Hand-over after the visit: walking robot puppy

The customer makes small mechanisms and toy components on its own lines and tooling. It wants a complete toy to supply to several brands: a battery-powered robot puppy that walks on four legs, lights up and barks. It is for children of three and up. Volume is 100,000 a year.

What they need:
- It walks forward and backward at about 50 mm/s on a smooth, hard indoor floor, and stands by itself when stopped.
- The child chooses forward, stop or backward by handling the puppy itself. No remote control, and no visible button or lever.
- It runs on 3 V from replaceable household cells, with an hour of walking from a fresh set. Stopped, it must draw nothing, because children won't switch it off separately.
- In any position it stays within 140 mm long, 100 mm wide and 145 mm high. Ready to run, it weighs no more than 180 g.
- Toy standards EN 71-1 and EN 62115 apply. The cells may be reached only with a tool, and the fastener must stay with the cover.

How it will be treated: children will hold the legs while it walks, turn them by hand, and pick the puppy up by an ear or the tail. A push of 30 N on one paw, from any side, must not break anything. It is used dry, indoors.

Two points come from the way the customer works. Each brand has its own colours for the face, ears and trim, and nobody wants to paint, so those colours must change without touching the rest. And the lines take on seasonal staff before Christmas: wherever a wrong assembly would stop the toy or do harm, it should not be possible.

How it is made, and by whom, is open.

**Design reasoning**

Two demands shape this toy: it must walk backward as well as forward, and the child must command it without a switch to find. The rest is packing a drive and cells into a small body.

Cells first. Two in series give 3 V. AA cells would run longest, but a pair weighs about 24 g more than a pair of AAA. I budget 161 g for the toy with AAA; AA would make it 185 g, over the limit. So two AAA lie side by side in the belly.

## A trot that can reverse

The simplest walker swings its legs and has one-way rollers in the soles. It walks one way only, so it is out. Instead the front paws must lift on the return stroke, so each front leg hangs on a crank pin with 1.5 mm throw, and a slot above it slides on a fixed guide pin 9 mm over the crankshaft. The sole, 41.5 mm below the crank pin, then moves 1.5 × (41.5 + 9)/9 = 8.4 mm each way and rises 3 mm. Reverse the motor and the oval runs backward.

Cranks for the rear legs too would need a second large gear at the hips. Its radius would be about 11 mm, and the deck over the cells lies only 2.9 mm below the hip axis. Instead the rear legs rock on a plain axle, each driven by a flat link from the front crank to a pin 7.5 mm above the hip. Their stroke is 1.5 × 42.5/7.5 = 8.5 mm each way, which matches the front. Driving above the hip reverses the motion and the two cranks are opposed, so diagonal legs swing together. The price is that the rear paws never lift, and drag on their return. Soft pads under the front paws give the grip.

Two strokes of 16.8 mm per turn at 50 mm/s need 89 rpm. A 130-size motor turns at about 9,000 rpm under load, so I want rather less than 100:1, to leave something for slip. With 10-tooth pinions and 44-tooth wheels, spur gears need three stages and do not hold the legs. A single-start worm on a 20-tooth wheel, then 10 teeth into 44, gives 88:1 and 102 rpm with one intermediate shaft. The worm's lead angle is 5.7°, low enough that greased plastic hardly drives it back.

Torque at the crankshaft: dragging all the weight at a friction of 0.5 takes 0.5 × 1.8 N × 8.4 mm = 7.6 mN m, and lifting it all takes 1.8 × 1.5 = 2.7, together about 10. The motor gives 0.5 mN m × 88 × 0.35 efficiency = 15 mN m.

## Legs that get twisted

A child's hand on a paw would strip module 0.5 teeth, so the output gear runs free on the crankshaft. A spring presses twelve 25° face teeth on it into a collar. The spring gives 0.63 N/mm × 7.9 mm = 5 N; at 5.5 mm mean radius the flanks slip at 5 × 5.5 × tan(25° + 8.5°) = 18 mN m. Rubbing elsewhere adds to that, so I expect 20 to 25. The gear itself lifts, 0.5 mm along its pinion, so no spline has to slide under torque.

The crankshaft and hip axle are 4 mm. A sideways 30 N on a rear paw bends the axle by 30 × 42.5 = 1,275 N mm, or 203 MPa. Soft wire leaves little for a drop, so both are boron bolt steel, hardened to 38 HRC. Each acetal crank is held by a 1.5 mm cross pin set 0.3 mm off the axis, so it can be pinned only in the opposed position.

## The head is the switch

A slide switch under the belly would work, but the child would have to turn the puppy over and find it. Tilting the head is better: down walks forward, level stops, up walks backward. The gearbox halves rise as a hollow neck, and the head rocks 15° each way on a 4 mm pin through it. A sprung plunger drops into three notches; 4 N × tan(35° + 8.5°) × 10 mm gives a click of about 38 mN m. The edges of the head's opening stop against the neck, so a hard push never reaches the switch.

The board stands on the neck inside the head. A slot in the head moves the switch knob, 8.2 mm above the pivot, by 2.1 mm after play, for a 2 mm step. One pole cuts the supply when the head is level; the other gives the direction. An H-bridge reverses the motor, and a step-up converter holds 3.3 V for the voice chip and blue LEDs while the motor drags the cells down. The 27 mm speaker sits behind holes in the back of the head.

## Shells and how they close

At 100,000 a year, moulding suits every plastic piece: ABS for shells and gearbox, polycarbonate for eyes and chest lens, acetal for cranks, links and most of the gears, nylon for the idler. Body walls are 1.6 mm and leg walls 1.4, with 1.5° of draft on skins and 0.7° on ribs. Shafts are headed from wire; battery contacts are stamped. The face shell, ears, eyes, nose, tongue, lens and shoulder discs are separate mouldings, so each can take its own colour.

The torso splits at 40 mm height, and its notches for cranks, guide pins and hips open onto that seam. The finished gearbox, axles in place, drops into the lower shell. The rear legs go on next, while their links are in view: cover onto the axle, clip, then the outer shell cemented over it. The cell and motor leads are pressed into grips on the gearbox and then, with the chest light's, into a duct in the neck, walled off from the gears. The upper torso goes over the neck and takes three screws. Front legs, board and head follow.

Motor, speaker and cell plugs all differ; only the three LED pairs share a type, and swapping those does no harm. A resettable 0.75 A fuse stands on the plus terminal, ahead of every lead. The battery door hooks in behind and closes with an M2.5 screw that a washer keeps in the door.

For service, the front legs come off: a pin pushed in behind the shoulder frees the disc that hides the crank screw. The rear legs do not open again, which I accept for a haunch without a screw cap.

## Against the brief

- Size: met. 125 mm of 140 long with the nose down, 90 of 100 wide, about 130 of 145 high.
- Mass: to be tested on the scales, against the budget of 161 g.
- Speed: to be tested. 2 × 16.8 mm × 1.7 turns/s = 57 mm/s before slip, so little may be lost.
- Both directions, and control by handling: open. The knob's 2.1 mm spares only 0.1 mm over the switch's step; the tolerances of head, neck and board must be summed against it.
- Lights and barking: to be tested, with the bark's loudness against EN 71-1.
- Standing when stopped: open. With the cranks upright one front paw hangs 3 mm high, and the puppy rocks onto it. The centre of gravity must be worked out over the paws still down, and the buyer asked about the rocking.
- 3 V, and no draw when stopped: met, as 2 × 1.5 V, with the supply cut when the head is level. An hour of walking: to be tested; it takes 0.35 Ah, but at 0.35 A an alkaline AAA gives far less than its nominal capacity, so its discharge curve must be checked.
- Cells behind a tool, screw captive: met. The rest of both standards: to be tested.
- Colours: met but for the whites of the eyes, which are part of the face shell and take its colour. They must become separate pieces, or the buyer agree.
- Wrong assembly: met for cranks and plugs, missed for the clutch and the battery contacts and leads. The clutch's shaft is the same at both ends, and only a touch against the idler's boss warns that it lies back to front, with its gear off the pinion. The clutch's collar can also be pressed on with its flat face to the gear, and then hardly drives. The terminal with the spring also fits the other one's slot, and then one cell makes no contact. A spring soldered to the bridge's wrong end does the same, and the cell leads can be crossed. All these steps need a check on the line. A check can still let one through, so before release the pieces themselves must change until none of these slips can happen or matter. The model does not have these changes yet: its clutch shaft, collar, battery contacts and leads still allow them all.
- Picked up by ear or tail: to be tested. The ear's peg is keyed and screwed; the tail relies on cement round its root.
- 30 N on a paw: to be tested, and my main doubt. In most positions a fore-and-aft push just slips the clutch. At the end of the stride it cannot. There a front paw puts 30 × 41.5/9 = 138 N on the guide pin, about 22 MPa where the torso's notch props it. A rear paw puts 30 × 42.5/7.5 = 170 N into its link, which is 2 mm thick, buckles at about 35 N and will bow until the motor housing or torso wall stops it. Before release it must become about 4 mm thick. Pushed sideways, a front leg would overload its crank journal (1,245 N mm, 73 MPa) if it did not first lean on the torso, about 0.4 mm away.
- Legs held or turned by hand: to be tested, as the clutch's slip torque moves with its grease.

design.py (build123d, millimetres) builds the pieces and their assembly, and ends with product, the parts list, where each made piece names the folder of its shop programs. Its other words: bodies: what moves as one, the first standing still; joins: how the copies of a body hold; joints: a tree, each at 0 in the pose drawn; stops: copies that meet at the end of a range; loops: pins that close a linkage; couples: gears, screws, belts and cables; followers: pushed along until they touch; springs: their two ends; cables: drawn only; order: each copy with the way it comes from, and how far; show: about six seconds of the product at work; set: formed after fitting; along: threaded on before the wire is fixed; yearly: how many are made in a year; spec: the ratings, loads, sizes and flows of such a product; turn: leaves its place by turning; drives: what moves each axis. Part 1 of 3:

FILE: design.py
"""Walking robot puppy. It faces -y; +x is its left side."""

import math
from dataclasses import dataclass
from functools import cache, cached_property

from build123d import *


# ---- Mouldings
WALL, LEG_WALL, RIB = 1.6, 1.4, 1.2
SKIN_DRAFT, DRAFT, SHUT_DRAFT = 1.5, 0.7, 3  # the last on the edges of openings, along which the mould's halves shut on each other
CORNER_R, ROOT_R = 0.6, 0.4  # inside corners between walls, and the roots of ribs and bosses
GATE_ROOM = 0.5  # for the vestige of a gate
PLAY, SLIP = 0.2, 0.1  # clearance of mouldings that run or slip together: across, and at one face
GRIP, LIGHT_GRIP = 0.05, 0.03  # holes in acetal and in ABS are this much under a shaft, whose knurl then bites into them
LIP_HEIGHT, LIP_INSET, LEG_LIP_HEIGHT, LEG_LIP = 0.9, 0.8, 0.7, (0.7, 1.2)
LEAD_IN, PRESS_LAND = 0.3, 3
SCREW_D, PILOT_D, CLEAR_D, BOSS_D = 2.3, 1.9, 2.5, 4.8
WELL_D, WELL_FLOOR = 4.8, 1.4
TUBE_D = WELL_D + 2 * RIB
FLANGE_D, FLANGED_LENGTH = 7, 6
LINE_WIDTH, LINE_DEPTH = 0.7, 0.5  # moulded lines and reliefs, measured across and along the pull

# ---- Sculpted bodies. A lump is (centre, radii, fullness, blend): a radius may be a pair (minus side, plus side),
# fullness 2 is an ellipsoid and 4 nearly a box, and a lump off the middle plane has its mirror image; a negative blend scoops it out.
SKULL = [((0, 5, 84), (32.5, (38.5, 27.5), (21.5, 36)), 2.45, 0), ((0, 5, 103), (27.5, (36, 34), (28, 26)), 2.45, 12)]
MUZZLE = [
    ((0, -22, 88), (13, 25.5, (9, 9.5)), 2.5, 14),  # snout
    ((0, -36, 89.5), (9, 11.5, 6), 2.4, 3),  # bridge of the nose
    ((4, -36, 86.5), (9.5, 12, 7.5), 2.2, 4),  # upper lips
    ((0, -12, 77.5), (15, 31.5, 12), 2.4, 6),  # jaw
]
TRUNK = [
    ((0, 2, 40), (20.5, 23.5, (17, 21)), 2.4, 0),  # chest
    ((0, 37, 40), (18.3, 32, (15.5, 20.5)), 3.3, 6),  # barrel
    ((0, 2, 40), (30, 15.5, (13, 21)), 2.2, 2),  # shoulders
]
COLLAR = [((0, 3, 53), (20, 18.5, 13), 2, 1), ((0, 5, 83.6), (26, 56, 24), 2.6, -2)]  # dished for the head to rock in
RUMP = [((0, 45, 40), (15, (22.5, 23), 16), 4.5, 1)]  # full underside round the cells
FRONT_LIMB = [
    ((0, 2.5, 44), (7.8, 12.3, (16, 12)), 2.5, 0),  # shoulder
    ((0, 4.5, 22), (8, 7.3, 20), 2.5, 7),  # shank
    ((0, -1.5, 5.8), (10.5, (14.5, 12), (5.3, 6.7)), 2.5, 4),  # paw
]
HAUNCH, INNER_HAUNCH = [((0, 45, 42.5), (width, 11.5, 12.5), 2.3, 0) for width in (9.5, 13)]
REAR_LIMB = [
    ((0, 54, 29), (7, 8.5, (12, 11)), 2, 8),  # hock
    ((0, 54, 18), (7, 7, 15), 2.5, 5),  # shank
    ((0, 47.5, 6), (10.5, (13.5, 13), (6, 6.5)), 2.4, 4),  # paw
]
TAIL_CURL = [((0, 62, 55), (4.5, 6.5, 6), 2, 0), ((0, 67, 61), (4, 5, 6), 2, 5), ((0, 67, 66), (3, 3.5, 4), 2, 4), ((0, 64.5, 69), (2.2, 3, 2.2), 2, 3)]
NOSE_BUTTON = [((0, -43, 92), (5.5, 7.5, 3.2), 2.5, 0), ((0, -43, 90.5), (3.5, 6.5, 4), 2.2, 3)]
# A crease is (view, line in that view, width, depth, the height below which it runs), mirrored in x.
SMILE = [("xz", [(0, 87), (0, 82)], 1.3, 0.5, 95), ("xz", [(0, 81.5), (3, 79.5), (7, 79), (11, 79.5), (14.5, 81.5)], 1.8, 0.75, 95)]
FRONT_TOES = [("xy", [(4.3, -17), (4.8, -7)], 1.2, 0.75, 18)]
REAR_TOES = [("xy", [(4.3, 33), (4.8, 42.5)], 1.2, 0.75, 18)]

# ---- Axes, as (y, z)
CRANK, THROW, GUIDE_RISE = (2, 43), 1.5, 9
GUIDE = (CRANK[0], CRANK[1] + GUIDE_RISE)
HIP, HIP_LEVER = (46, 42.5), 7.5
HEAD_SEAM, TORSO_SEAM = 5, 40
TILT, TILT_RANGE = (HEAD_SEAM, 76), 15
FRONT_X, REAR_X = 24.5, 26  # the legs' middle planes

# ---- Head
HEAD_SCREWS, HEAD_BOSS_Y, HEAD_PILOT = [(-21, 78), (21, 78), (0, 120)], -7, 13
HEAD_SPIGOT, SPIGOT_GRIP = 2.5, 0.08  # the face's bosses press into the rear shell's tubes, and hold it until the screws are in
EYE_AT, EYE_D, EYE_LEAN, EYE_ROLL = (16, -28.2, 100.8), 15.6, 34, 22
EYE_DOME_R, EYE_SEAT, EYE_FLANGE, EYE_SOCKET = 22, 3, 1.3, 5
EYE_CORNER_AT, EYE_CORNER = (18.3, 102), (5.5, 6.6)  # the crescent beside each eye, as (x, z) and half axes
FACE_ROOT_R = 0.3  # the ribs' roots follow the smile's crease
NOSE_Y, NOSE_Z = -43, 91.5
NOSE_FLAT_Z = 87  # the gate lies on this flat under the nose, inside its pocket and clear of the wall
MOUTH_TOP = [(0, 81), (3, 79.8), (6.5, 79.5), (9.5, 80)]
MOUTH_BOTTOM = [(9.5, 79), (6, 76.8), (0, 75.8)]
TONGUE_TIP, TONGUE_BACK, TONGUE_R = -40, -32, 11
EAR_AT, EAR_LEAN = (35.2, 2.5, 111), 35
EAR_TOP, EAR_BOTTOM = (12.5, 22.5), (26.5, -21.5)  # corners before rounding, as (half width, height)
EAR_TOP_R, EAR_BOTTOM_R, EAR_SIDE_BULGE, EAR_END_BULGE = 7, 10, 1, 2.5
EAR_BEND_R, EAR_CROWN_R, EAR_EDGE, EAR_EDGE_R = 62, 120, 4, 1.2
EAR_RING_D, EAR_RING_WIDTH, EAR_RELIEF = 24.5, 1.5, 0.6
EAR_STEM, EAR_PEG, EAR_PEG_DEPTH = (HEAD_SEAM - EAR_AT[1], 0), (8, 4.8), 9.6
EAR_RIB_PITCH, EAR_RIB_SPAN, EAR_RIB_DEPTH = 7, (-15, 12), 6.3
SADDLE_X, SADDLE_TOP = 11.3, {1: 87.5, -1: 81}
SADDLE_SHIFT = 0.08  # the detent spring draws the face's saddles onto the pin, so their play lies behind it
NECK_PIN_D, NECK_PIN_LENGTH = 4, 26
SPEAKER_D, SPEAKER_RIM, SPEAKER_DEPTH, SPEAKER_Y, SPEAKER_Z = 27, 2, 5, 30.5, 100
SOUND_HOLE_D, SOUND_HOLE_PITCH = 1.6, 4.2
PLUNGER_X, PLUNGER_D, PLUNGER_LENGTH, PLUNGER_NOSE, PLUNGER_NOSE_R = -4, 3.8, 8.5, 2.5, 1
PLUNGER_FLAT = 1.5  # from its axis: the gate lies on this flat, clear of the bore
PLUNGER_BORE, SPRING_SEAT, SPRING_GRIP = (16.8, 29.5), 1.1, 0.16  # the spring's end coils are tight in the bore's foot and on the plunger's tail, so neither drops out
NOTCH_DEPTH, NOTCH_FLANK = 0.55, 35

# ---- Torso
FLANK_X = 20.6
BIB_HALF, BIB_TOP, BIB_END, BIB_RELIEF = 14, 54, 2, 0.7
NECKLINE = [(0, -12.4), (6, -10.8), (11, -6.5), (14, 0), (14.5, 8)]  # from above, mirrored in x
SHOULDER_LINE = [(9.9, -16.3), (11.6, -13.2), (13.2, -10.2), (15, -7.7), (17.2, -5.5)]
BELLY_LINE_X, BELLY_LINE_Z, BELLY_LINE_Y = 17.5, 34.5, (21, 56)
LENS_D, LENS_TIP, LENS_BACK, LENS_DOME_R, LENS_LEAN, LENS_EAR = 15, -23.5, -17.8, 14, 8, (2, 4)
CHEST_SCREW, CHEST_SCREW_Z = (0, -14), 34.5
RUMP_SCREWS, RUMP_SCREW_Z = [(-6, 56.5), (6, 56.5)], 45.5
TORSO_SCREWS, TORSO_PILOT = [(CHEST_SCREW, CHEST_SCREW_Z), *[(at, RUMP_SCREW_Z) for at in RUMP_SCREWS]], 8.5
TANG_Y, TANG_HALF, TANG_BOTTOM = (59.5, 64), 1.8, 51  # the tail's root
TAIL_POCKET, TAIL_PEG, TAIL_PEG_D = (66.5, 61), (66.5, 66.5), 1.6

# ---- Battery bay for two IEC R03 (AAA) cells
CELL_D, CELL_LENGTH, CELL_X, CELL_Z = 10.3, 44.3, 5.6, 33
BAY_HALF, BAY_Y, BAY_TOP = 11.2, (14.4, 62.9), 38.4
DECK_Z = BAY_TOP + RIB
STRIP, CONTACT_WIDTH, CONTACT_CORNER, CONTACT_SPAN = 0.3, 7.4, 0.6, (-2.6, BAY_TOP - CELL_Z)
BRIDGE_WIDTH = 2 * CELL_X + CONTACT_WIDTH
TAB_WIDTH, TERMINAL_TAB, BRIDGE_TAB, TAB_HOLE_D, TAB_HOLE_AT, FOLD_R = 3.2, 3, 1.1, 0.9, 1.4, 0.15
HOLDER_DEPTH, HOLDER_BOTTOM, HOLDER_LAP = 1.4, 37.4, 0.8
DOOR_SCREW_Y, DOOR_EAR_D, DOOR_SEAT_Z, DOOR_HEAD_Z = 9.5, 8.4, 27.1, 25.9
NUT_Z, NUT_FLATS, NUT_HEIGHT, NUT_POCKET = 28.4, 5, 2, 1.6  # ISO 4032 M2.5
RETAINER_D, RETAINER_THICK = 5, 0.3
HOOK_HALF, HOOK_Z, HOOK_END = 6.5, 29, 65.7
DOOR_RIB_X, DOOR_RIB_Z = 10.2, 29.3

# ---- Gear train; teeth, shafts, pins and posts are greased
MODULE, WHEEL_TEETH, PINION_TEETH, OUTPUT_TEETH, SHIFT, BACKLASH = 0.5, 20, 10, 44, 0.3, 0.08
FACE_WIDTH, SHAFT_D, SHAFT_HOLE, SHAFT_CHAMFER = 3, 2, 2.1, 0.2
WORM_PITCH_D, WORM_LENGTH, WORM_AT, WORM_BACKLASH = 5, 6, 3.7, 0.06
MOTOR_D, MOTOR_FLATS, MOTOR_LENGTH, MOTOR_NOSE, MOTOR_SHAFT = 20, 15, 25, (6, 1.6), 9.5  # size 130
MOTOR_Y, MOTOR_Z, MOTOR_TAB = 16, DECK_Z + MOTOR_FLATS / 2, (4, 5.5)
IDLER_Z = MOTOR_Z + (WORM_PITCH_D + MODULE * WHEEL_TEETH) / 2
GEAR_CENTRES = MODULE * (PINION_TEETH + OUTPUT_TEETH) / 2
MESH_ANGLE = math.degrees(math.asin((IDLER_Z - CRANK[1]) / GEAR_CENTRES))
IDLER = (CRANK[0] + GEAR_CENTRES * math.cos(math.radians(MESH_ANGLE)), IDLER_Z)
RATIO = WHEEL_TEETH * OUTPUT_TEETH / PINION_TEETH
AXLE_D, AXLE_HOLE = 4, 4.1  # crankshaft and hip axle
GEAR_X, GEAR_WEB, GEAR_RECESS_D, GEAR_SEAT_D, SLEEVE_D, SLEEVE_LENGTH = 3.8, 1.4, 17.6, 5, 7.2, 4
SEAT_END, COLLAR_END, COLLAR_FLANGE = GEAR_X + GEAR_WEB, 7.5, 1.2  # both collars stop on the shoulders of the gear's seat
CLUTCH_D, RATCHET_R, RATCHET_TEETH, RATCHET_HEIGHT, RATCHET_FLANK = 15, (4.5, 6.5), 12, 0.5, 25
CRANKSHAFT_LENGTH, IDLER_SHAFT_LENGTH = 38.8, 18
CROSS_PIN_D, CROSS_PIN_LENGTH, CROSS_HOLE_D, CROSS_PIN_X = 1.5, 8, 1.55, 17  # ISO 2338
CROSS_PIN_OFFSET = 0.3  # toward the throw, so that a crank can be pinned in one position only

# ---- Gearbox and neck
BOX_IN, BOX_OUT, BOX_R, BOX_END, BOX_TOP = 7.7, 9, 13.2, 52.8, 56
BOX_WALL = BOX_OUT - BOX_IN
NECK_R, NECK_TOP, NECK_CORNER = 10, {1: 80.2, -1: 112.6}, 5  # a little of the neck is seen where the head needs room to tilt
BOX_SCREWS, BOX_SPIGOT = [(HEAD_SEAM, 66), (49, 48)], 0.8
GUIDE_D, GUIDE_THICK, GUIDE_END = 5.6, 2.6, 23.7  # a round pin, flat above and below to pass over the link's eye
DUCT_DEPTH, DUCT_SLIT, DUCT_MOUTH = 2, 1.1, (55.3, 57.5)  # the leads are pressed sideways through the slit into a duct in the neck's front
LEAD_Z, LEAD_GRIPS, LEAD_GRIP_WIDTH, LEAD_GAP = 54.4, (-3, 13, 30), 2.4, (38, 46)  # they cross the gearbox in the gap, and follow its sides in grips

LINK_X, LINK_THICK, LINK_WIDTH, EYE_RIM = 11.7, 2, 4, 1.2
ECCENTRIC_D, CRANK_FLANGE_D, CRANK_BOSS_D, JOURNAL_D, DRIVE_PIN_D = 9, 10.6, 7.6, 5.6, 4.8
CRANK_CORE = (-4, 1.6)  # place and diameter of the hole that cores out the eccentric's thick side
HUB_OUTER_D, HUB_END, LEG_RIB = 8.6, 2, 1
HIP_HUB_D, HIP_BOSS_D, HIP_BOSS_END, HIP_RIB_PITCH = 8.4, 7.2, LINK_X + LINK_THICK + SLIP, 5.2
LEVER_ROOT = HIP_BOSS_END + SLIP - REAR_X  # from the rear leg's middle plane
CLIP_D, CLIP_GROOVE_D, CLIP_THICK, CLIP_MOUTH = 7, 3.2, 0.6, 2.8  # DIN 6799 3.2
CLIP_X, CLIP_GROOVE, HIP_AXLE_LENGTH = REAR_X + HUB_END + PLAY, CLIP_THICK + SLIP / 2, 61
FRONT_FLAT, REAR_FLAT = -3.5, -7  # faces toward the torso, from the legs' middle planes
FRONT_PEGS, REAR_PEGS, PEG_D, PEG_LENGTH = [(4, 19)], [(54, 25), (50, 6.5)], 2, 3
HEEL, ARMPIT = (3.5, 6), (3.5, 31.5)
LEG_SCREWS = {HEEL: 7.2, ARMPIT: 5.6}  # each with the depth of its pilot hole
PAD_Y, PAD_LENGTH, PAD_WIDTH, PAD_HEIGHT, PAD_DOVETAIL = -3.5, 6, 5.6, 2, 0.7
DISC_AT, DISC_D, DISC_SEAT, DISC_EDGE, DISC_HEIGHT, DISC_CAP_D, DISC_SPIGOT_D = (2.5, 44.5), 18.5, 5.9, 1.5, 3.9, 12, 15.4
CATCH_LENGTH, CATCH_WIDTH, CATCH_THICK, CATCH_GAP, BARB, BARB_LAND, BARB_LEAD = 5.7, 3, (1.1, 0.95), 1, 0.55, 0.3, 30
DISC_BUTTON_D, RELEASE_NOTCH = 8.6, 1.5

# ---- Electrics
BOARD_X, BOARD_Y, BOARD_Z, BOARD_THICK, BOARD_CORNER = 3.5, (-13, 15), (80.4, 112.4), 1.2, 1
BOARD_HOLES = [(11.4, 91), (11.4, 109)]
SWITCH_RISE, SWITCH_BODY, KNOB_D, KNOB_LENGTH = 8.2, (13, 5.6, 4), 2, 4
SWITCH_STEP, SWITCH_ROWS = 2, 2.5  # its pins stand one step apart
SWITCH_TRAVEL = SWITCH_RISE * math.tan(math.radians(TILT_RANGE))  # a step and its overrun; the fork's play ends the stroke between the two
BOARD_PEG, BOARD_PEG_D = (BOARD_HOLES[0][0], TILT[1] + SWITCH_RISE), 1.6  # level with the switch, which it locates
FUSE_D, FUSE_THICK, FUSE_PITCH, FUSE_LEAD_D, FUSE_RISE = 7, 2.6, 5.1, 0.6, 6
LED_D, LED_FLANGE_D, LED_HEIGHT, LED_LEADS, LED_SOCKET_D = 3, 3.8, 5.2, 4, 5.2
CHEST_LED_Y = -17.1
WIRE_D, SOCKET_PITCH, SOCKET_RISE = 0.8, 1, 1.5  # AWG 30 leads; JST SH sockets, and JST GH for the cells
LOOP_R, LOOP_Z = 6.5, 99
FRONT_SOCKETS = {"battery": 84.2, "motor": 91.2, "chest": 97.6}  # the middle of each pair of leads: z along the board's front edge
TOP_SOCKETS = {"right eye": -9, "left eye": -2.8, "speaker": 3.4}  # y along its top edge

# ---- Coil springs: wire, outer diameter, active coils, free length, fitted length
NOTCH_SLOPE = math.cos(math.radians(NOTCH_FLANK))
PLUNGER_TIP = TILT[0] + NECK_R - NOTCH_DEPTH + PLUNGER_NOSE_R * (1 / NOTCH_SLOPE - 1) + PLUNGER_X * math.tan(math.radians(DRAFT)) / NOTCH_SLOPE
CLUTCH_SPRING = (0.6, 8.6, 4, 18, GEAR_X + COLLAR_END - COLLAR_FLANGE)
DETENT_SPRING = (0.4, 3.6, 4, 8.5, PLUNGER_BORE[1] - PLUNGER_TIP - PLUNGER_LENGTH)
CELL_SPRING = (0.35, 4, 4, 7.5, BAY_Y[1] - BAY_Y[0] - 2 * STRIP - CELL_LENGTH)

CUT = Mode.SUBTRACT
UP = (Align.CENTER, Align.CENTER, Align.MIN)
SIDES = (1, -1)
FAR = 150
SPANS = 6  # edges in the outline of a lip or rebate


# ======== Sculpting


@dataclass(frozen=True, eq=False)
class Form:
    """The half of a sculpted body that stands on a parting plane.

    Its sections fan out from a spine: a Bezier curve of (y, z, fan), with fan running from -1 at one end to 1 at the other.
    """

    lumps: list
    parting: Plane
    spine: list
    sections: tuple = (25, 25)
    creases: tuple = ()
    flank: float = FAR
    draft: float = SKIN_DRAFT

    @cached_property
    def all_lumps(self):
        """The lumps and their mirror images, with every radius as a pair."""
        return [
            (side * x, y, z, *[r if isinstance(r, tuple) else (r, r) for r in radii], fullness, blend)
            for (x, y, z), radii, fullness, blend in self.lumps
            for side in SIDES[: 2 if x else 1]
        ]

    def height(self, x, y, z):
        """How far a point lies outside the body; negative inside."""
        d = math.inf
        for cx, cy, cz, rx, ry, rz, fullness, blend in self.all_lumps:
            a, b, c = rx[x > cx], ry[y > cy], rz[z > cz]
            u, v, w = abs(x - cx) / a, abs(y - cy) / b, abs(z - cz) / c
            p, q, r = u ** (fullness - 1), v ** (fullness - 1), w ** (fullness - 1)
            size = p * u + q * v + r * w + 1e-12
            off = (size - size ** (1 - 1 / fullness)) / math.hypot(p / a, q / b, r / c, 1e-6)
            d = blended(d, off, blend) if blend >= 0 else -blended(-d, off, -blend)
        d = -blended(-d, self.flank - abs(x), 4)
        for view, line, width, depth, top in self.creases:
            if z > top:
                continue
            at, ends = complex(abs(x), y if view == "xy" else z), [complex(*p) for p in line]
            off = min(abs(at - a - (b - a) * min(max(((at - a) / (b - a)).real, 0), 1)) for a, b in zip(ends, ends[1:]))
            d += depth * math.exp(-((off / width) ** 2))
        return d

    def reach(self, start, way, inset):
        """Where a ray from inside meets the drafted surface."""
        lean, pull = math.tan(math.radians(self.draft)), self.parting.z_dir
        rise, climb = (start - self.parting.origin).dot(pull), way.dot(pull)
        (x, y, z), (dx, dy, dz) = start, way

        def off(t):
            return self.height(x + t * dx, y + t * dy, z + t * dz) + inset + lean * (rise + t * climb)

        t, d = 0.2, off(0.2)
        while d < 0:
            last, before = t, d
            t += min(max(-d, 0.5), 5)
            d = off(t)
        while abs(d) > 1e-4:
            t, last, before = t - d * (t - last) / (d - before), t, d
            d = off(t)
        return Vector(x + t * dx, y + t * dy, z + t * dz)

    @cache
    def rays(self, along):
        """The fan of one section, from a little past the parting on one side, over the crown, to the other."""
        n, plane, fan = len(self.spine) - 1, self.parting, []
        y, z, u = (sum(math.comb(n, k) * along**k * (1 - along) ** (n - k) * v for k, v in enumerate(column)) for column in zip(*self.spine))
        centre = Vector(0, y, z)
        sink = plane.z_dir * (centre - plane.origin).dot(plane.z_dir)
        for k in range(self.sections[1]):
            v = 2 * k / (self.sections[1] - 1) - 1
            v *= 0.8 + 0.2 * v * v
            r = math.hypot(u, v) + 1e-9
            turn = math.radians(105) * r
            way = (plane.x_dir * u + plane.y_dir * v) * (math.sin(turn) / r) + plane.z_dir * math.cos(turn)
            fan.append((centre - sink * v * v, way))
        return fan

    def section(self, along, inset):
        points = [self.reach(start, way, inset) for start, way in self.rays(along)]
        return Wire([Edge.make_spline(points, parameters=list(range(len(points))))])


def blended(a, b, width):
    """The lesser of two heights, with the crease between them rounded over a width."""
    lesser, gap = (a, b - a) if a < b else (b, a - b)
    return lesser - (1 - gap / width) ** 3 * width / 6 if gap < width else lesser


@cache
def skin(form, inset=0.0, past=0.0):
    """The solid lofted through a form's sections, inset below its surface and running on past its parting."""
    count, plane = form.sections[0], form.parting
    surface = Shell.make_loft([form.section(k / (count - 1), inset) for k in range(count)]).face()
    stock = Solid.make_box(2 * FAR, 2 * FAR, FAR, Plane(plane.from_local_coords((-FAR, -FAR, -past)), plane.x_dir, plane.z_dir))
    return min(stock.split(surface, Keep.ALL), key=lambda solid: solid.volume)


def outline_through(points, spans):
    """A face inside a smooth closed curve, which is drawn in so many edges."""
    if spans == 1:
        return Face(Wire([Edge.make_spline(points, periodic=True)]))
    ends, loop = [round(k * len(points) / spans) for k in range(spans + 1)], points * 2

    def way(k):
        before, after = loop[k] - loop[k - 1], loop[k + 1] - loop[k]
        return (before / before.length**2 + after / after.length**2).normalized()

    return Face(Wire([Edge.make_spline(loop[a : b + 1], [way(a), way(b)]) for a, b in zip(ends, ends[1:])]))


def rim(form, inset, spans=1):
    """A form's outline on its parting, as a face."""
    plane, count = form.parting, 2 * form.sections[0]
    ways = [plane.x_dir.rotate(Axis((0, 0, 0), plane.z_dir), 360 * (k + 0.3) / count) for k in range(count)]
    return outline_through([form.reach(plane.origin, way, inset) for way in ways], spans)


@cache
def seam_steps(form):
    """Points round a leg's outline on its parting, each with the way inward."""
    edge, count = skin(form).faces().filter_by(GeomType.PLANE)[0].outer_wire(), 2 * form.sections[0]
    steps = [(edge @ (k / count), (edge % (k / count)).cross(form.parting.z_dir)) for k in range(count)]
    inward = 1 if form.height(*(steps[0][0] + steps[0][1])) < 0 else -1
    return [(point, way * inward) for point, way in steps]


def seam(form, inset):
    """A leg's outline on its parting, as a face; unlike a rim it may be hollow, as it is at the instep."""
    return outline_through([point + way * inset for point, way in seam_steps(form)], SPANS)


def band(outer, inner, way, start, end):
    """The ring between two outlines, from one height to another."""
    return Solid.extrude(Face(outer.outer_wire(), [inner.outer_wire()]).moved(Pos(way * start)), way * (end - start))


def upright(origin, pull):
    return Plane(origin, x_dir=(0, 0, 1), z_dir=pull)


def ear_plane(side):
    lean = math.radians(EAR_LEAN)
    return Plane((side * EAR_AT[0], *EAR_AT[1:]), x_dir=(0, side, 0), z_dir=(side * math.cos(lean), 0, math.sin(lean)))


def eye_plane(side):
    roll = math.radians(EYE_ROLL)
    return Plane((side * EYE_AT[0], *EYE_AT[1:]), x_dir=(side * math.cos(roll), 0, math.sin(roll)), z_dir=(0, -1, 0))


TRUNK_SPINE = [(0, 40, -1), (-2, 40, -0.4), (0, 40, -0.1), (30, 40, 0), (52, 40, 0), (50, 40, 1)]
FACE_SPINE = [(5, 84, -1), (-25, 82, -0.3), (-32, 84, 0), (-32, 86, 0.4), (-15, 90, 0.4), (5, 100, 1)]
FRONT_SPINE = [(-1, 6, -1), (-3, 6, -0.3), (-3, 5, 0.2), (-1, 5, 0.5), (3, 5, 0.6), (3, 12, 0.5), (3, 32, 0.1), (3, 44, -0.1), (3, 44, 1)]
REAR_SPINE = [(47, 8, -1), (44, 10, -0.3), (47, 0, 0.1), (55, 4, 0.6), (55, 11, 0.6), (49, 13, -0.5), (55, 54, -0.5), (42, 50, -0.4), (48, 47, 1)]
FACE = Form(SKULL + MUZZLE, upright((0, HEAD_SEAM, 90), (0, -1, 0)), FACE_SPINE, (67, 61), SMILE)
NAPE = Form(SKULL, upright((0, HEAD_SEAM, 90), (0, 1, 0)), [(5, 96, -1), (5, 96, 1)])
BACK = Form(TRUNK + COLLAR, Plane((0, 20, TORSO_SEAM), (0, 1, 0), (0, 0, 1)), TRUNK_SPINE, (55, 51), flank=FLANK_X)
BELLY = Form(TRUNK + RUMP, Plane((0, 20, TORSO_SEAM), (0, 1, 0), (0, 0, -1)), TRUNK_SPINE, (55, 45), flank=FLANK_X)
FRONT_LEG = Form(FRONT_LIMB, upright((0, 0, 25), (1, 0, 0)), FRONT_SPINE, (65, 47), FRONT_TOES)
REAR_LEG, REAR_COVER = [Form([haunch, *REAR_LIMB], upright((0, 50, 25), (1, 0, 0)), REAR_SPINE, (65, 47), REAR_TOES) for haunch in (HAUNCH, INNER_HAUNCH)]
TAIL = Form(TAIL_CURL, upright((0, 65, 60), (1, 0, 0)), [(62, 55, -1), (63, 54, 0), (70, 62, 0), (67, 69, 0), (65, 68, 1)], (25, 17))
NOSE = Form(NOSE_BUTTON, upright((0, NOSE_Y, NOSE_Z), (0, -1, 0)), [(NOSE_Y, 92, -1), (NOSE_Y, 92, 1)], (19, 19))


# ======== Features: each works on the part that is being built


def lean_over(length, draft=DRAFT):
    return length * math.tan(math.radians(draft))


def boss(start, end, d, draft=0, mode=Mode.ADD):
    """A round boss or hole, d across at its start and widening by the draft."""
    way = Vector(end) - Vector(start)
    with Locations(Plane(start, z_dir=way)):
        if draft:
            Cone(d / 2, d / 2 + lean_over(way.length, draft), way.length, align=UP, mode=mode)
        else:
            Cylinder(d / 2, way.length, align=UP, mode=mode)


def bore(mouth, end, d, draft=0, mode=CUT):
    """A hole with a lead-in, d across at its mouth and narrowing by the draft."""
    with BuildPart() as hole:
        boss(mouth, end, d, -draft)
        with Locations(Plane(mouth, z_dir=Vector(end) - Vector(mouth))):
            Cone(d / 2 + LEAD_IN, d / 2 - LEAD_IN, 2 * LEAD_IN, align=UP)
    add(hole.part, mode=mode)


def pilot(mouth, end, mode=CUT):
    """The hole of a tapping screw."""
    bore(mouth, end, PILOT_D, DRAFT, mode)


def post(tip, root, d):
    """A drafted boss, d across at its tip, whose root is rounded into the wall that it stands on."""
    way = Vector(root) - Vector(tip)
    with BuildPart() as stem:
        boss(tip, root, d, DRAFT)
        boss(root, Vector(root) + way.normalized(), 2 * d)
        fillet(stem.faces().filter_by(GeomType.CONE)[0].edges().filter_by(GeomType.CIRCLE).sort_by_distance(root)[0], ROOT_R)
        split(bisect_by=Plane(root, z_dir=-way))
    add(stem.part)


def peg(root, tip, d, draft=0):
    """A pin with a lead-in, d across at its tip and widening by the draft."""
    with BuildPart() as pin:
        boss(tip, root, d, draft)
        chamfer(pin.edges().filter_by(GeomType.CIRCLE).sort_by_distance(tip)[0], LEAD_IN)
    add(pin.part)


def block(x, y, z, mode=Mode.ADD):
    """A box between two values on each axis."""
    with Locations(tuple(sum(span) / 2 for span in (x, y, z))):
        Box(*(abs(b - a) for a, b in (x, y, z)), mode=mode)


def pad(x, y, z, along, mode=Mode.ADD, draft=DRAFT):
    """A drafted rib or pocket: as given at the first value on the axis named, and widening toward the second."""
    spans, k = [x, y, z], "xyz".index(along)
    (a, b), plane = spans[k], (Plane.YZ, Plane.ZX, Plane.XY)[k]
    u, v = spans[(k + 1) % 3], spans[(k + 2) % 3]
    wide, high, lean = abs(u[1] - u[0]), abs(v[1] - v[0]), lean_over(abs(b - a), draft)
    with Locations(plane * Pos(sum(u) / 2, sum(v) / 2, (a + b) / 2) * Rot(math.copysign(90, b - a), 0, 0)):
        Wedge(wide, abs(b - a), high, -lean, -lean, wide + lean, high + lean, mode=mode)


def about(centre, half):
    return centre - half, centre + half


def mirrored(part):
    with BuildPart() as other:
        add(part)
        mirror(about=Plane.YZ, mode=Mode.REPLACE)
    return other.part


def round_roots(room, form, radius=ROOT_R):
    """Rounds the roots of the ribs and bosses that so far stand in a shell's room."""
    wall = room.faces().filter_by(GeomType.BSPLINE)[0]
    fillet([edge for edge in wall.edges() if any(form.parting.to_local_coords(end.center()).Z > 0 for end in edge.vertices())], radius)


def lip(form):
    """Leaves the inner half of a wall that runs on past the seam."""
    add(band(form.parting * Face.make_rect(FAR, FAR), rim(form, LIP_INSET + SLIP / 2, SPANS), form.parting.z_dir, -2 * LIP_HEIGHT, 0), mode=CUT)


def rebate(form):
    """Makes room for the other shell's lip."""
    outer, inner = [rim(form, inset, SPANS) for inset in (LIP_INSET - SLIP / 2, WALL + 2 * PLAY)]
    add(band(outer, inner, form.parting.z_dir, -LIP_HEIGHT, LIP_HEIGHT + SLIP), mode=CUT)


def recess(prism, form, depth=LINE_DEPTH):
    """The part of a prism that lies less than a depth under a form's surface, along the pull."""
    with BuildPart() as waste:
        add(prism)
        add(skin(form).moved(Pos(form.parting.z_dir * -depth)), mode=CUT)
    return waste.part


# ======== Head


def saddle_ribs(way):
    """For the face (way -1) or the rear shell (1): the ribs that carry the neck pin."""
    for side in SIDES:
        pad((side * SADDLE_X, side * (SADDLE_X + RIB)), (HEAD_SEAM, HEAD_SEAM + way * 50), (55, SADDLE_TOP[side]), "y")


def pin_stops_and_ear_seats(way):
    """For the face (way -1) or the rear shell (1): stops that keep the neck pin in, and flat seats for the ears' screws."""
    for side in SIDES:
        pad((side * (SADDLE_X + RIB / 2), side * (NECK_PIN_LENGTH / 2 + SLIP + RIB)), (HEAD_SEAM, HEAD_SEAM + way * 50), about(TILT[1], RIB / 2), "y")
        seat = ear_plane(side).from_local_coords((side * EAR_STEM[0], EAR_STEM[1], 5 - EAR_PEG_DEPTH + PLAY))
        with BuildSketch(Plane(seat, x_dir=ear_plane(side).z_dir, z_dir=(0, way, 0))) as section:
            Rectangle(10, EAR_PEG[0] + 2 * RIB)
        extrude(section.sketch, amount=20, taper=-DRAFT)


def seam_openings():
    """What both head shells share: the neck's opening, whose ends are the tilt stops, the saddles, the switch slot and the ears' notches."""
    lean = math.radians(TILT_RANGE)
    edge = [(NECK_R / math.cos(lean) + drop * math.tan(lean), -drop) for drop in (4, 20)]
    with BuildSketch(Plane.YZ) as fan:
        Polygon(*[(TILT[0] + side * y, TILT[1] + z) for side in SIDES for y, z in edge[::-side]], align=None)
    extrude(fan.sketch, amount=BOX_OUT + PLAY, both=True)
    reach = NECK_PIN_LENGTH / 2 + SLIP
    boss((-reach, TILT[0] + SADDLE_SHIFT, TILT[1]), (reach, TILT[0] + SADDLE_SHIFT, TILT[1]), NECK_PIN_D + PLAY)
    block((0, reach), about(HEAD_SEAM, (KNOB_D + PLAY) / 2), (TILT[1] + SWITCH_RISE - KNOB_D, SADDLE_TOP[1] + 2))
    for side in SIDES:
        with BuildSketch(ear_plane(side)) as notch:
            with Locations((side * EAR_STEM[0], EAR_STEM[1])):
                SlotOverall(EAR_PEG[0] + PLAY, EAR_PEG[1] + PLAY, rotation=90)
        extrude(notch.sketch, amount=-EAR_PEG_DEPTH - 2)


def eye_plug(grow, back):
    """The eye's outline, drawn along the pull from a plane that leans with the face and lies back behind the eye's edge."""
    lean = math.radians(EYE_LEAN)
    normal = Vector(math.sin(lean), 0, math.cos(lean))
    with BuildPart() as plug:
        for z in (-EYE_D, EYE_D):
            with BuildSketch(Plane.XY.offset(z)):
                wider = grow - lean_over(z, SKIN_DRAFT)
                Ellipse(EYE_D / 2 * math.cos(lean) + wider, EYE_D / 2 + wider)
        loft()
        split(bisect_by=Plane(normal * -back, z_dir=normal))
    return plug.part


def eye_flange(grow, thick):
    lean = math.radians(EYE_LEAN)
    normal = Vector(math.sin(lean), 0, math.cos(lean))
    with BuildPart() as flange:
        add(eye_plug(EYE_FLANGE + grow, EYE_SEAT + thick))
        split(bisect_by=Plane(normal * -EYE_SEAT, z_dir=normal), keep=Keep.BOTTOM)
    return flange.part


def eye_corners():
    """The whites of the eyes: they stand a little proud of the face."""
    with BuildPart() as crescents:
        with BuildSketch(Plane.XZ.offset(15)):
            with Locations(*[(side * EYE_CORNER_AT[0], EYE_CORNER_AT[1]) for side in SIDES]):
                Ellipse(*EYE_CORNER)
        extrude(amount=25)
        add(skin(FACE).moved(Pos(0, -LINE_DEPTH, 0)), mode=Mode.INTERSECT)
    return crescents.part


def mouth_outline():
    with BuildSketch() as mouth:
        with BuildLine():
            Spline(*MOUTH_TOP)
            Line(MOUTH_TOP[-1], MOUTH_BOTTOM[0])
            Spline(*MOUTH_BOTTOM, tangents=((-1, -1), (-1, 0)))
            mirror(about=Plane.YZ)
        make_face()
    return mouth.sketch


@cache
def make_face_shell():
    with BuildPart() as room:
        add(skin(FACE, WALL, 2))
        with BuildPart(mode=CUT):
            saddle_ribs(-1)
            for x, z in HEAD_SCREWS:
                boss((x, HEAD_BOSS_Y, z), (x, -40, z), BOSS_D, DRAFT)
        round_roots(room, FACE, FACE_ROOT_R)
        with BuildPart(mode=CUT):
            pin_stops_and_ear_seats(-1)
            for side in SIDES:
                add(eye_plane(side) * eye_plug(EYE_FLANGE - PLAY, EYE_SEAT + PLAY))
            extrude(rim(NOSE, -RIB).moved(Pos(0, RIB, 0)), amount=15, dir=(0, -1, 0))
            boss((0, TONGUE_BACK, NOSE_Z), (0, NOSE_Y, NOSE_Z), TUBE_D, DRAFT)
    with BuildPart() as shell:
        add(skin(FACE))
        add(eye_corners())
        add(room.part, mode=CUT)
        rebate(FACE)
        with BuildPart(mode=CUT):
            seam_openings()
            for x, z in HEAD_SCREWS:
                pilot((x, HEAD_BOSS_Y, z), (x, HEAD_BOSS_Y - HEAD_PILOT, z), Mode.ADD)
            for side in SIDES:
                add([eye_plane(side) * plug for plug in (eye_plug(SLIP, EYE_SEAT + 2), eye_flange(1.5 * SLIP, 5))])
            extrude(rim(NOSE, -SLIP), amount=15, dir=(0, -1, 0))
            boss((0, TONGUE_BACK, NOSE_Z), (0, NOSE_Y - 1, NOSE_Z), BOSS_D + PLAY, DRAFT)
            with BuildSketch(Plane.XZ.offset(-TONGUE_BACK)):
                add(mouth_outline())
            extrude(amount=20)
    return shell.part


@cache
def make_rear_head_shell():
    mouth, seat = HEAD_BOSS_Y - HEAD_SPIGOT, PLUNGER_BORE[1] - SPRING_SEAT
    with BuildPart() as room:
        add(skin(NAPE, WALL, 2))
        with BuildPart(mode=CUT):
            saddle_ribs(1)
            boss((PLUNGER_X, PLUNGER_BORE[0], TILT[1]), (PLUNGER_X, 45, TILT[1]), PLUNGER_D + PLAY + 2 * RIB, DRAFT)
            boss((0, SPEAKER_Y - SPEAKER_RIM - 1, SPEAKER_Z), (0, 45, SPEAKER_Z), SPEAKER_D + 2 * RIB, SKIN_DRAFT)
            for x, z in HEAD_SCREWS:
                boss((x, mouth, z), (x, 45, z), TUBE_D, DRAFT)
        round_roots(room, NAPE)
        with BuildPart(mode=CUT):
            pin_stops_and_ear_seats(1)
    with BuildPart() as sound_room:
        boss((0, SPEAKER_Y - 1, SPEAKER_Z), (0, 45, SPEAKER_Z), SPEAKER_D - 2, -SKIN_DRAFT)
        add(skin(NAPE, WALL, 2), mode=Mode.INTERSECT)
        round_roots(sound_room, NAPE)
    with BuildPart() as shell:
        add(skin(NAPE, 0, LIP_HEIGHT))
        add(room.part, mode=CUT)
        lip(NAPE)
        with BuildPart():
            for x, z in HEAD_SCREWS:
                boss((x, mouth, z), (x, HEAD_SEAM, z), TUBE_D, DRAFT)
        with BuildPart(mode=CUT):
            seam_openings()
            for x, z in HEAD_SCREWS:
                bore((x, mouth, z), (x, HEAD_BOSS_Y, z), BOSS_D + 2 * lean_over(HEAD_SPIGOT) - SPIGOT_GRIP, DRAFT, Mode.ADD)
                boss((x, HEAD_BOSS_Y + WELL_FLOOR, z), (x, 45, z), WELL_D, DRAFT)
                boss((x, HEAD_BOSS_Y, z), (x, 0, z), CLEAR_D)
            bore((PLUNGER_X, PLUNGER_BORE[0], TILT[1]), (PLUNGER_X, seat, TILT[1]), PLUNGER_D + PLAY + SLIP, DRAFT, Mode.ADD)
            boss((PLUNGER_X, PLUNGER_BORE[1], TILT[1]), (PLUNGER_X, seat, TILT[1]), DETENT_SPRING[1] - SPRING_GRIP, 5)  # the end coil wedges in
            bore((0, SPEAKER_Y - SPEAKER_RIM - 1, SPEAKER_Z), (0, SPEAKER_Y, SPEAKER_Z), SPEAKER_D + PLAY + SLIP, SKIN_DRAFT, Mode.ADD)
            add(sound_room.part)
        with BuildSketch(Plane.XZ.offset(-SPEAKER_Y)):
            with Locations((0, SPEAKER_Z)):
                Circle(SOUND_HOLE_D / 2)
                for ring in (1, 2):
                    with PolarLocations(ring * SOUND_HOLE_PITCH, 6 * ring):
                        Circle(SOUND_HOLE_D / 2)
        extrude(amount=-15, mode=CUT)
    return shell.part


def ear_crown(depth):
    """All that lies more than a depth under the ear's doubly curved outside."""
    spindle, r = Axis((0, 0, -EAR_CROWN_R), (0, 1, 0)), EAR_BEND_R - depth
    bend = [(r * math.sin(math.radians(a)), r * math.cos(math.radians(a)) - EAR_BEND_R) for a in range(-36, 37, 12)]
    with BuildPart() as crown:
        with BuildSketch(Plane.YZ):
            with BuildLine():
                Spline(*bend)
                Polyline(bend[-1], (bend[-1][0], -45), (bend[0][0], -45), bend[0])
            make_face()
        revolve(axis=spindle, revolution_arc=50)
    return crown.part.rotate(spindle, -25)


def ear_outline():
    (top_x, top_y), (bottom_x, bottom_y) = EAR_TOP, EAR_BOTTOM
    with BuildSketch() as outline:
        with BuildLine():
            SagittaArc((-top_x, top_y), EAR_TOP, EAR_END_BULGE / 2)
            SagittaArc(EAR_TOP, EAR_BOTTOM, EAR_SIDE_BULGE)
            SagittaArc(EAR_BOTTOM, (-bottom_x, bottom_y), EAR_END_BULGE)
            SagittaArc((-bottom_x, bottom_y), (-top_x, top_y), EAR_SIDE_BULGE)
        make_face()
        fillet(outline.vertices().group_by(Axis.Y)[-1], EAR_TOP_R)
        fillet(outline.vertices().group_by(Axis.Y)[0], EAR_BOTTOM_R)
    return outline.sketch


def ear_blank(inset):
    """The ear's outline, drafted, under its crown."""
    outline, places = ear_outline().wire(), [k / 48 for k in range(48)]
    with BuildPart() as blank:
        for z in (-18, 2):
            shrink = inset + z * math.tan(math.radians(SKIN_DRAFT))
            with BuildSketch(Plane.XY.offset(z)):
                with BuildLine():
                    Spline(*[outline @ t + (outline % t).cross(Vector(0, 0, shrink)) for t in places], periodic=True)
                make_face()
        loft()
        add(ear_crown(inset), mode=Mode.INTERSECT)
    return blank.part


@cache
def make_left_ear():
    with BuildPart() as ribs:  # they lean on the head when the ear is pushed or pulled
        for k in (-1, 0, 1):
            pad(about(EAR_STEM[0] + k * EAR_RIB_PITCH, RIB / 2), EAR_RIB_SPAN, (-EAR_RIB_DEPTH, 0), "z")
        pad(about(EAR_STEM[0], EAR_RIB_PITCH), about(EAR_STEM[1], RIB / 2), (1 - EAR_RIB_DEPTH, 0), "z")
        add(ear_crown(WALL - LEAD_IN), mode=Mode.INTERSECT)
    with BuildPart() as groove:
        Cylinder(EAR_RING_D / 2, 20, rotation=(0, 0, 40))
        Cylinder(EAR_RING_D / 2 - EAR_RING_WIDTH - LEAD_IN, 20, rotation=(0, 0, 40), mode=CUT)
        add(ear_crown(EAR_RELIEF), mode=CUT)
    with BuildPart() as button:
        Cylinder(EAR_RING_D / 2 - EAR_RING_WIDTH, 20, rotation=(0, 0, 50))
        add(ear_crown(-EAR_RELIEF), mode=Mode.INTERSECT)
        fillet(button.faces().filter_by(GeomType.REVOLUTION)[0].edges(), EAR_RELIEF)
        add(ear_crown(WALL / 2), mode=CUT)
    with BuildPart() as ear:
        add(ear_blank(0))
        add(ear_crown(EAR_EDGE), mode=CUT)
        add(ear_blank(WALL), mode=CUT)
        add(ribs.part)
        fillet(ear.faces().filter_by(GeomType.REVOLUTION).sort_by(SortBy.AREA)[-1].edges(), EAR_EDGE_R)
        add(groove.part, mode=CUT)
        add(button.part)
        extrude(ear_plane(1).to_local_coords(rim(FACE, -SLIP)), amount=40, both=True, mode=CUT)
        with BuildSketch(Plane.XY.offset(-EAR_PEG_DEPTH)):
            with Locations(EAR_STEM):
                SlotOverall(*EAR_PEG, rotation=90)
        extrude(amount=EAR_PEG_DEPTH - WALL / 2, taper=-DRAFT)
        pilot((*EAR_STEM, -EAR_PEG_DEPTH), (*EAR_STEM, -WALL))
    return ear.part


def make_right_ear():
    return mirrored(make_left_ear())


def ball(centre, radius):
    """A sphere with its poles and seam turned away from +z."""
    return Pos(centre) * Rot(90, 0, 0) * Rot(0, 0, -90) * Solid.make_sphere(radius)


@cache
def make_eye():
    lean = math.radians(EYE_LEAN)
    normal = Vector(math.sin(lean), 0, math.cos(lean))
    centre = normal * -math.sqrt(EYE_DOME_R**2 - EYE_D**2 / 4)
    with BuildPart() as room:
        add(eye_plug(-RIB, EYE_SEAT + 3))
        add(ball(centre, EYE_DOME_R - LEG_WALL), mode=Mode.INTERSECT)
    with BuildPart() as eye:
        add(eye_plug(0, EYE_SEAT))
        add(ball(centre, EYE_DOME_R), mode=Mode.INTERSECT)
        add(eye_flange(0, RIB))
        add(room.part, mode=CUT)
        with BuildPart() as socket:
            boss((0, 0, -EYE_SOCKET), (0, 0, 5), LED_SOCKET_D, DRAFT)
            add(ball(centre, EYE_DOME_R - LEG_WALL / 2), mode=Mode.INTERSECT)
        bore((0, 0, -EYE_SOCKET), (0, 0, LED_HEIGHT - 0.7 - EYE_SOCKET), LED_D + PLAY)
    return eye.part


@cache
def make_nose():
    stem = TONGUE_BACK - SLIP
    with BuildPart() as room:
        add(skin(NOSE, RIB, 0.2))
        pad(about(0, BOSS_D / 2 + 0.2), (NOSE_Y + 1, NOSE_Y - 12), about(NOSE_Z, 6), "y", CUT)
    with BuildPart() as nose:
        add(skin(NOSE))
        split(bisect_by=Plane((0, NOSE_Y, NOSE_FLAT_Z), z_dir=(0, lean_over(1, SKIN_DRAFT), 1)))
        add(room.part, mode=CUT)
        boss((0, stem, NOSE_Z), (0, NOSE_Y, NOSE_Z), BOSS_D, DRAFT)
        pilot((0, stem, NOSE_Z), (0, NOSE_Y - 5, NOSE_Z))
    return nose.part


@cache
def make_tongue():
    plate = (TONGUE_BACK, TONGUE_BACK + RIB)
    with BuildPart() as tongue:
        with BuildSketch(Plane.XZ.offset(-TONGUE_BACK)):
            add(mouth_outline().scale(0.96, about=(0, MOUTH_BOTTOM[0][1], 0)))
        extrude(amount=12, taper=DRAFT)
        with Locations((0, TONGUE_TIP + TONGUE_R, MOUTH_BOTTOM[1][1])):
            Sphere(TONGUE_R, mode=Mode.INTERSECT)
        block(about(0, MOUTH_TOP[-1][0]), plate, (MOUTH_BOTTOM[-1][1] - 0.5, MOUTH_TOP[0][1] + 1))
        block(about(0, TUBE_D / 2), plate, (MOUTH_TOP[0][1], NOSE_Z + BOSS_D / 2 + 0.4))
        boss((0, plate[0], NOSE_Z), (0, plate[1], NOSE_Z), CLEAR_D, mode=CUT)
        pad(about(0, 4), (TONGUE_TIP + 2.5, plate[1]), about(MOUTH_BOTTOM[1][1] + 1.1, 0.6), "y", CUT)
    return tongue.part


def make_plunger():
    with BuildPart() as plunger:
        with Locations((0, 0, PLUNGER_NOSE_R)):
            Sphere(PLUNGER_NOSE_R)
        boss((0, 0, PLUNGER_NOSE_R), (0, 0, PLUNGER_NOSE), 2 * PLUNGER_NOSE_R)
        peg((0, 0, PLUNGER_NOSE), (0, 0, PLUNGER_LENGTH), PLUNGER_D)
        block((PLUNGER_FLAT, PLUNGER_D), about(0, PLUNGER_D), (0, PLUNGER_LENGTH), CUT)
        peg((0, 0, PLUNGER_LENGTH), (0, 0, PLUNGER_LENGTH + SPRING_SEAT), DETENT_SPRING[1] - 2 * DETENT_SPRING[0] + SPRING_GRIP / 2)
        boss((0, 0, PLUNGER_LENGTH + SPRING_SEAT), (0, 0, PLUNGER_NOSE + 2 * RIB), 1.2, -DRAFT, CUT)
    return plunger.part


# ======== Torso


def bib(form, past=0.0):
    """The raised panel round the chest lens."""
    with BuildPart() as panel:
        with BuildSketch(Plane.XZ.offset(-BIB_END)):
            with BuildLine():
                ThreePointArc((BIB_HALF, TORSO_SEAM), (0, BIB_TOP), (-BIB_HALF, TORSO_SEAM))
                Polyline((-BIB_HALF, TORSO_SEAM), (2 - BIB_HALF, 20), (BIB_HALF - 2, 20), (BIB_HALF, TORSO_SEAM))
            make_face()
        extrude(amount=40)
        add(skin(form, -BIB_RELIEF, past), mode=Mode.INTERSECT)
    return panel.part


def chest_lines(width=LINE_WIDTH):
    """Upright strips over the neckline and the lines from the bib to the shoulders."""
    lines = [[(-x, y) for x, y in NECKLINE[:0:-1]] + NECKLINE, *[[(side * x, y) for x, y in SHOULDER_LINE] for side in SIDES]]
    with BuildPart() as strips:
        for points in lines:
            line = Edge.make_spline([Vector(*point) for point in points])
            banks = [[line @ (k / 12) + (line % (k / 12)).cross(Vector(0, 0, side * width / 2)) for k in range(13)] for side in SIDES]
            with BuildSketch(Plane.XY.offset(TORSO_SEAM + 5)):
                with BuildLine():
                    for k in (0, -1):
                        Spline(*banks[k])
                        Line(banks[0][k], banks[1][k])
                make_face()
            extrude(amount=20, dir=(0, 0, 1))
    return strips.part


def lens_posts(way):
    """For the upper (way 1) or lower (-1) shell: the posts that hold the lens's ears."""
    for side in SIDES:
        pad((side * (LENS_D / 2 - 1), side * (LENS_D / 2 + LENS_EAR[0] + RIB)), (-30, LENS_BACK + RIB), (TORSO_SEAM, TORSO_SEAM + way * 20), "z")


def seam_notch(y, half, bottom, top, r):
    """In a side view: an opening that is widest on the torso's seam."""
    edge = [(half, bottom), (half + lean_over(top - TORSO_SEAM, SHUT_DRAFT), TORSO_SEAM), (half, top)]
    with BuildSketch() as notch:
        Polygon(*[(y + side * width, z) for side in SIDES for width, z in edge[::side]], align=None)
        fillet(notch.vertices().group_by(Axis.Y)[-1], r)
        fillet(notch.vertices().group_by(Axis.Y)[0], 1.5)
    add(notch.sketch)

def leg_notches():
    """Through both flanks: the notches for cranks, guide pins and hips."""
    swept, hub = ECCENTRIC_D / 2 + THROW + 1.5 * PLAY, HIP_HUB_D / 2 + 2 * PLAY
    guide, pin = GUIDE_D / 2 + 1.5 * SLIP, DRIVE_PIN_D / 2 + 2 * PLAY
    with BuildPart() as notches:
        with BuildSketch(Plane.YZ.offset(LINK_X + LINK_THICK)):
            seam_notch(CRANK[0], swept, CRANK[1] - swept, CRANK[1] + swept, 2.5)
            seam_notch(GUIDE[0], guide, TORSO_SEAM - 1.8, GUIDE[1] + GUIDE_THICK / 2 + 1.5 * PLAY, 0.8)  # its sides prop the pin
            seam_notch(HIP[0], hub, HIP[1] - hub, HIP[1] + HIP_LEVER + pin, 3)
        extrude(amount=10)
        mirror(about=Plane.YZ)
    return notches.part


def torso_openings():
    """What both torso shells share: the lens's window, the pockets for its ears and the legs' notches, all open to the seam."""
    boss((0, LENS_BACK + SLIP, TORSO_SEAM), (0, -30, TORSO_SEAM), LENS_D + PLAY)
    block(about(0, LENS_D / 2 + LENS_EAR[0] + SLIP), (LENS_BACK - RIB - SLIP, LENS_BACK + SLIP), about(TORSO_SEAM, LENS_EAR[1] / 2 + SLIP))
    add(leg_notches())


@cache
def make_upper_torso():
    screws = [(*at, z + WELL_FLOOR) for at, z in TORSO_SCREWS]
    with BuildPart() as room:
        add(skin(BACK, WALL, 2))
        with BuildPart(mode=CUT):
            lens_posts(1)
            for x, y, z in screws:
                boss((x, y, z), (x, y, 65), BOSS_D, DRAFT)
            for side in SIDES:  # ribs that hold the gearbox down
                for span in ((MOTOR_Y + 4, LEAD_GAP[0]), (LEAD_GAP[1], BOX_END - 2)):
                    pad((side * (BOX_IN - RIB), side * BOX_IN), span, (BOX_TOP - lean_over(BOX_IN), 65), "z")
            pad(about(0, TANG_HALF + RIB), (TANG_Y[0] - RIB, 72), (TANG_BOTTOM, 65), "z")
    with BuildPart() as shell:
        add(skin(BACK))
        add(recess(chest_lines(), BACK), mode=CUT)
        add(bib(BACK))
        add(room.part, mode=CUT)
        rebate(BACK)
        x, y, z = screws[0]
        boss((x, y, z), (x, y, TORSO_SEAM), BOSS_D, DRAFT)
        with BuildPart(mode=CUT):
            torso_openings()
            for x, y, z in screws:
                pilot((x, y, z), (x, y, max(z + TORSO_PILOT, 50)), Mode.ADD)
            with BuildSketch(Plane.XY.offset(BOX_TOP - 2)):
                with Locations((0, TILT[0])):
                    RectangleRounded(2 * (BOX_OUT + PLAY), 2 * (NECK_R + PLAY), NECK_CORNER - 1)
            extrude(amount=12, taper=DRAFT)
            pad(about(0, TANG_HALF + SLIP), (TANG_Y[0] - SLIP, TANG_Y[1] + SLIP), (60, TANG_BOTTOM - 1), "z")
    return shell.part


def door_outline(grow):
    with BuildSketch() as outline:
        with Locations((0, sum(BAY_Y) / 2)):
            RectangleRounded(2 * (BAY_HALF + grow), BAY_Y[1] - BAY_Y[0] + 2 * grow, CORNER_R + grow)
        with Locations((0, BAY_Y[1])):
            Rectangle(2 * (HOOK_HALF + PLAY + grow), 2 * (RIB + PLAY + grow))
        add(door_ear(grow, 0))
    return outline.sketch


def door_ear(grow, ahead=GATE_ROOM):
    """The door's ear, or its pocket, which runs on ahead of it to clear the gate at its tip."""
    with BuildSketch() as ear:
        with Locations((0, DOOR_SCREW_Y + 4 - ahead)):
            SlotCenterToCenter(8, DOOR_EAR_D + 2 * grow, rotation=90)
        with Locations((0, BAY_Y[0] + 11)):
            Rectangle(20, 20, mode=CUT)
    return ear.sketch


def battery_box():
    """The outside of the battery bay."""
    with BuildPart() as box:
        pad(about(0, BAY_HALF + RIB), (BAY_Y[0] - RIB, BAY_Y[1] + RIB), (DECK_Z, 20), "z")
        fillet(box.edges().filter_by(Axis.Y).group_by(Axis.Z)[-1], CORNER_R + RIB)
    return box.part


def battery_bay():
    """The room for the cells; at each end lips hold the contacts upright, and their tabs pass through the deck."""
    with BuildPart() as bay:
        pad(about(0, BAY_HALF), BAY_Y, (BAY_TOP, 20), "z")
        fillet(bay.edges().filter_by(lambda edge: edge.center().Z > 21), CORNER_R)
        for end, way, slots in ((BAY_Y[0], 1, [(0, BRIDGE_WIDTH / 2)]), (BAY_Y[1], -1, [(s * CELL_X, CONTACT_WIDTH / 2) for s in SIDES])):
            block(about(0, BAY_HALF + 0.5), (end - way * 0.5, end + way * HOLDER_DEPTH), (HOLDER_BOTTOM, BAY_TOP + 0.5), CUT)
            for x, half in slots:
                block(about(x, half + SLIP), (end, end + way * (STRIP + PLAY)), (HOLDER_BOTTOM, BAY_TOP))
                block(about(x, half - HOLDER_LAP), (end, end + way * 2), (HOLDER_BOTTOM, BAY_TOP))
                block(about(x, TAB_WIDTH / 2 + PLAY), (end - way * PLAY, end + way * (STRIP + 2 * PLAY)), (BAY_TOP, DECK_Z))
    return bay.part


def hook_window():
    with BuildPart() as window:
        pad(about(0, HOOK_HALF + PLAY), (BAY_Y[1] - 1, BAY_Y[1] + RIB + PLAY), (HOOK_Z + RIB + 0.5, 20), "z")
    return window.part


@cache
def make_lower_torso():
    with BuildPart() as room:
        add(skin(BELLY, WALL, 2))
        with BuildPart(mode=CUT):
            add(battery_box())
            boss((*CHEST_SCREW, CHEST_SCREW_Z + WELL_FLOOR), (*CHEST_SCREW, 20), TUBE_D, DRAFT)
            pad(about(0, BOX_OUT + RIB), about(CRANK[0] - 1, RIB / 2), (CRANK[1] - BOX_R, 20), "z")  # cradle under the gears
        round_roots(room, BELLY)
        with BuildPart(mode=CUT):
            lens_posts(-1)
            extrude(door_ear(RIB).moved(Pos(0, 0, NUT_Z)), amount=-10, taper=-DRAFT)
            pad(about(0, HOOK_HALF + RIB), (BAY_Y[1], 72), (HOOK_Z, 20), "z")  # ledge for the door's hook
    with BuildPart() as shell:
        add(skin(BELLY, 0, LIP_HEIGHT))
        add(bib(BELLY, LIP_HEIGHT))
        add(room.part, mode=CUT)
        lip(BELLY)
        with BuildPart():
            for side in SIDES:  # guides for the gearbox
                block((side * (BOX_OUT + SLIP), side * (BOX_OUT + SLIP + RIB)), (HIP[0] + HIP_BOSS_D / 2 + 2 * PLAY, BOX_END), (DECK_Z, DECK_Z + 2))
            for at in RUMP_SCREWS:
                post((*at, RUMP_SCREW_Z + WELL_FLOOR), (*at, DECK_Z), TUBE_D)
            boss((0, DOOR_SCREW_Y, NUT_Z), (0, DOOR_SCREW_Y, NUT_Z + NUT_POCKET), DOOR_EAR_D)
        with BuildPart(mode=CUT):
            torso_openings()
            for side in SIDES:
                block((side * BELLY_LINE_X, side * 25), BELLY_LINE_Y, (20, BELLY_LINE_Z))
            add(battery_bay())
            add(hook_window())
            pad(about(0, HOOK_HALF + PLAY), (BAY_Y[1] + RIB + PLAY, HOOK_END + PLAY), (HOOK_Z, CELL_Z), "z")

            # seat for the door's screw, with pockets for its retainer and its nut
            extrude(door_ear(0).moved(Pos(0, 0, DOOR_SEAT_Z)), amount=-10, taper=-DRAFT)
            boss((0, DOOR_SCREW_Y, DOOR_SEAT_Z), (0, DOOR_SCREW_Y, DOOR_SEAT_Z + RETAINER_THICK), RETAINER_D + 2 * PLAY)
            with BuildSketch(Plane.XY.offset(NUT_Z)):
                with Locations((0, DOOR_SCREW_Y)):
                    RegularPolygon((NUT_FLATS + PLAY) / 2, 6, major_radius=False)
            extrude(amount=NUT_POCKET)
            boss((0, DOOR_SCREW_Y, DOOR_SEAT_Z), (0, DOOR_SCREW_Y, NUT_Z), 2.8)

            for at, z in TORSO_SCREWS:
                boss((*at, z), (*at, 20), WELL_D, DRAFT)
                boss((*at, z), (*at, z + WELL_FLOOR), CLEAR_D)
    return shell.part


@cache
def make_battery_door():
    with BuildPart() as room:
        add(skin(BELLY, WALL, 2))
        with BuildPart(mode=CUT):  # ribs between and beside the cells keep the door from bowing off its ledge
            pad(about(0, RIB / 2), (BAY_Y[0] + 1, BAY_Y[1] + RIB / 2), (HOOK_Z + RIB, 20), "z")
            for side in SIDES:
                pad(about(side * DOOR_RIB_X, LEG_RIB / 2), (BAY_Y[0] + 1, BAY_Y[1] - 3), (DOOR_RIB_Z, 20), "z")
        round_roots(room, BELLY)
        with BuildPart(mode=CUT):
            block(about(0, DOOR_EAR_D), (0, BAY_Y[0] + 0.8), (20, DOOR_SEAT_Z))
            block(about(0, HOOK_HALF), (BAY_Y[1] + SLIP, 72), (20, HOOK_Z + RIB))
    with BuildPart() as door:
        extrude(door_outline(-PLAY).moved(Pos(0, 0, 20)), amount=CELL_Z - 20)
        add(skin(BELLY, 0, LIP_HEIGHT), mode=Mode.INTERSECT)
        add(room.part, mode=CUT)
        block(about(0, HOOK_HALF), (BAY_Y[1] + SLIP, HOOK_END), (HOOK_Z, HOOK_Z + RIB))
        boss((0, DOOR_SCREW_Y, DOOR_HEAD_Z), (0, DOOR_SCREW_Y, 20), 5.4, DRAFT, CUT)
        boss((0, DOOR_SCREW_Y, DOOR_HEAD_Z), (0, DOOR_SCREW_Y, DOOR_SEAT_Z), 2.8, mode=CUT)
    return door.part


def lens_dome(inset):
    lean = math.radians(LENS_LEAN)
    return ball((0, LENS_DOME_R * math.sin(lean), LENS_BACK - LENS_TIP - LENS_DOME_R * math.cos(lean)), LENS_DOME_R - inset)
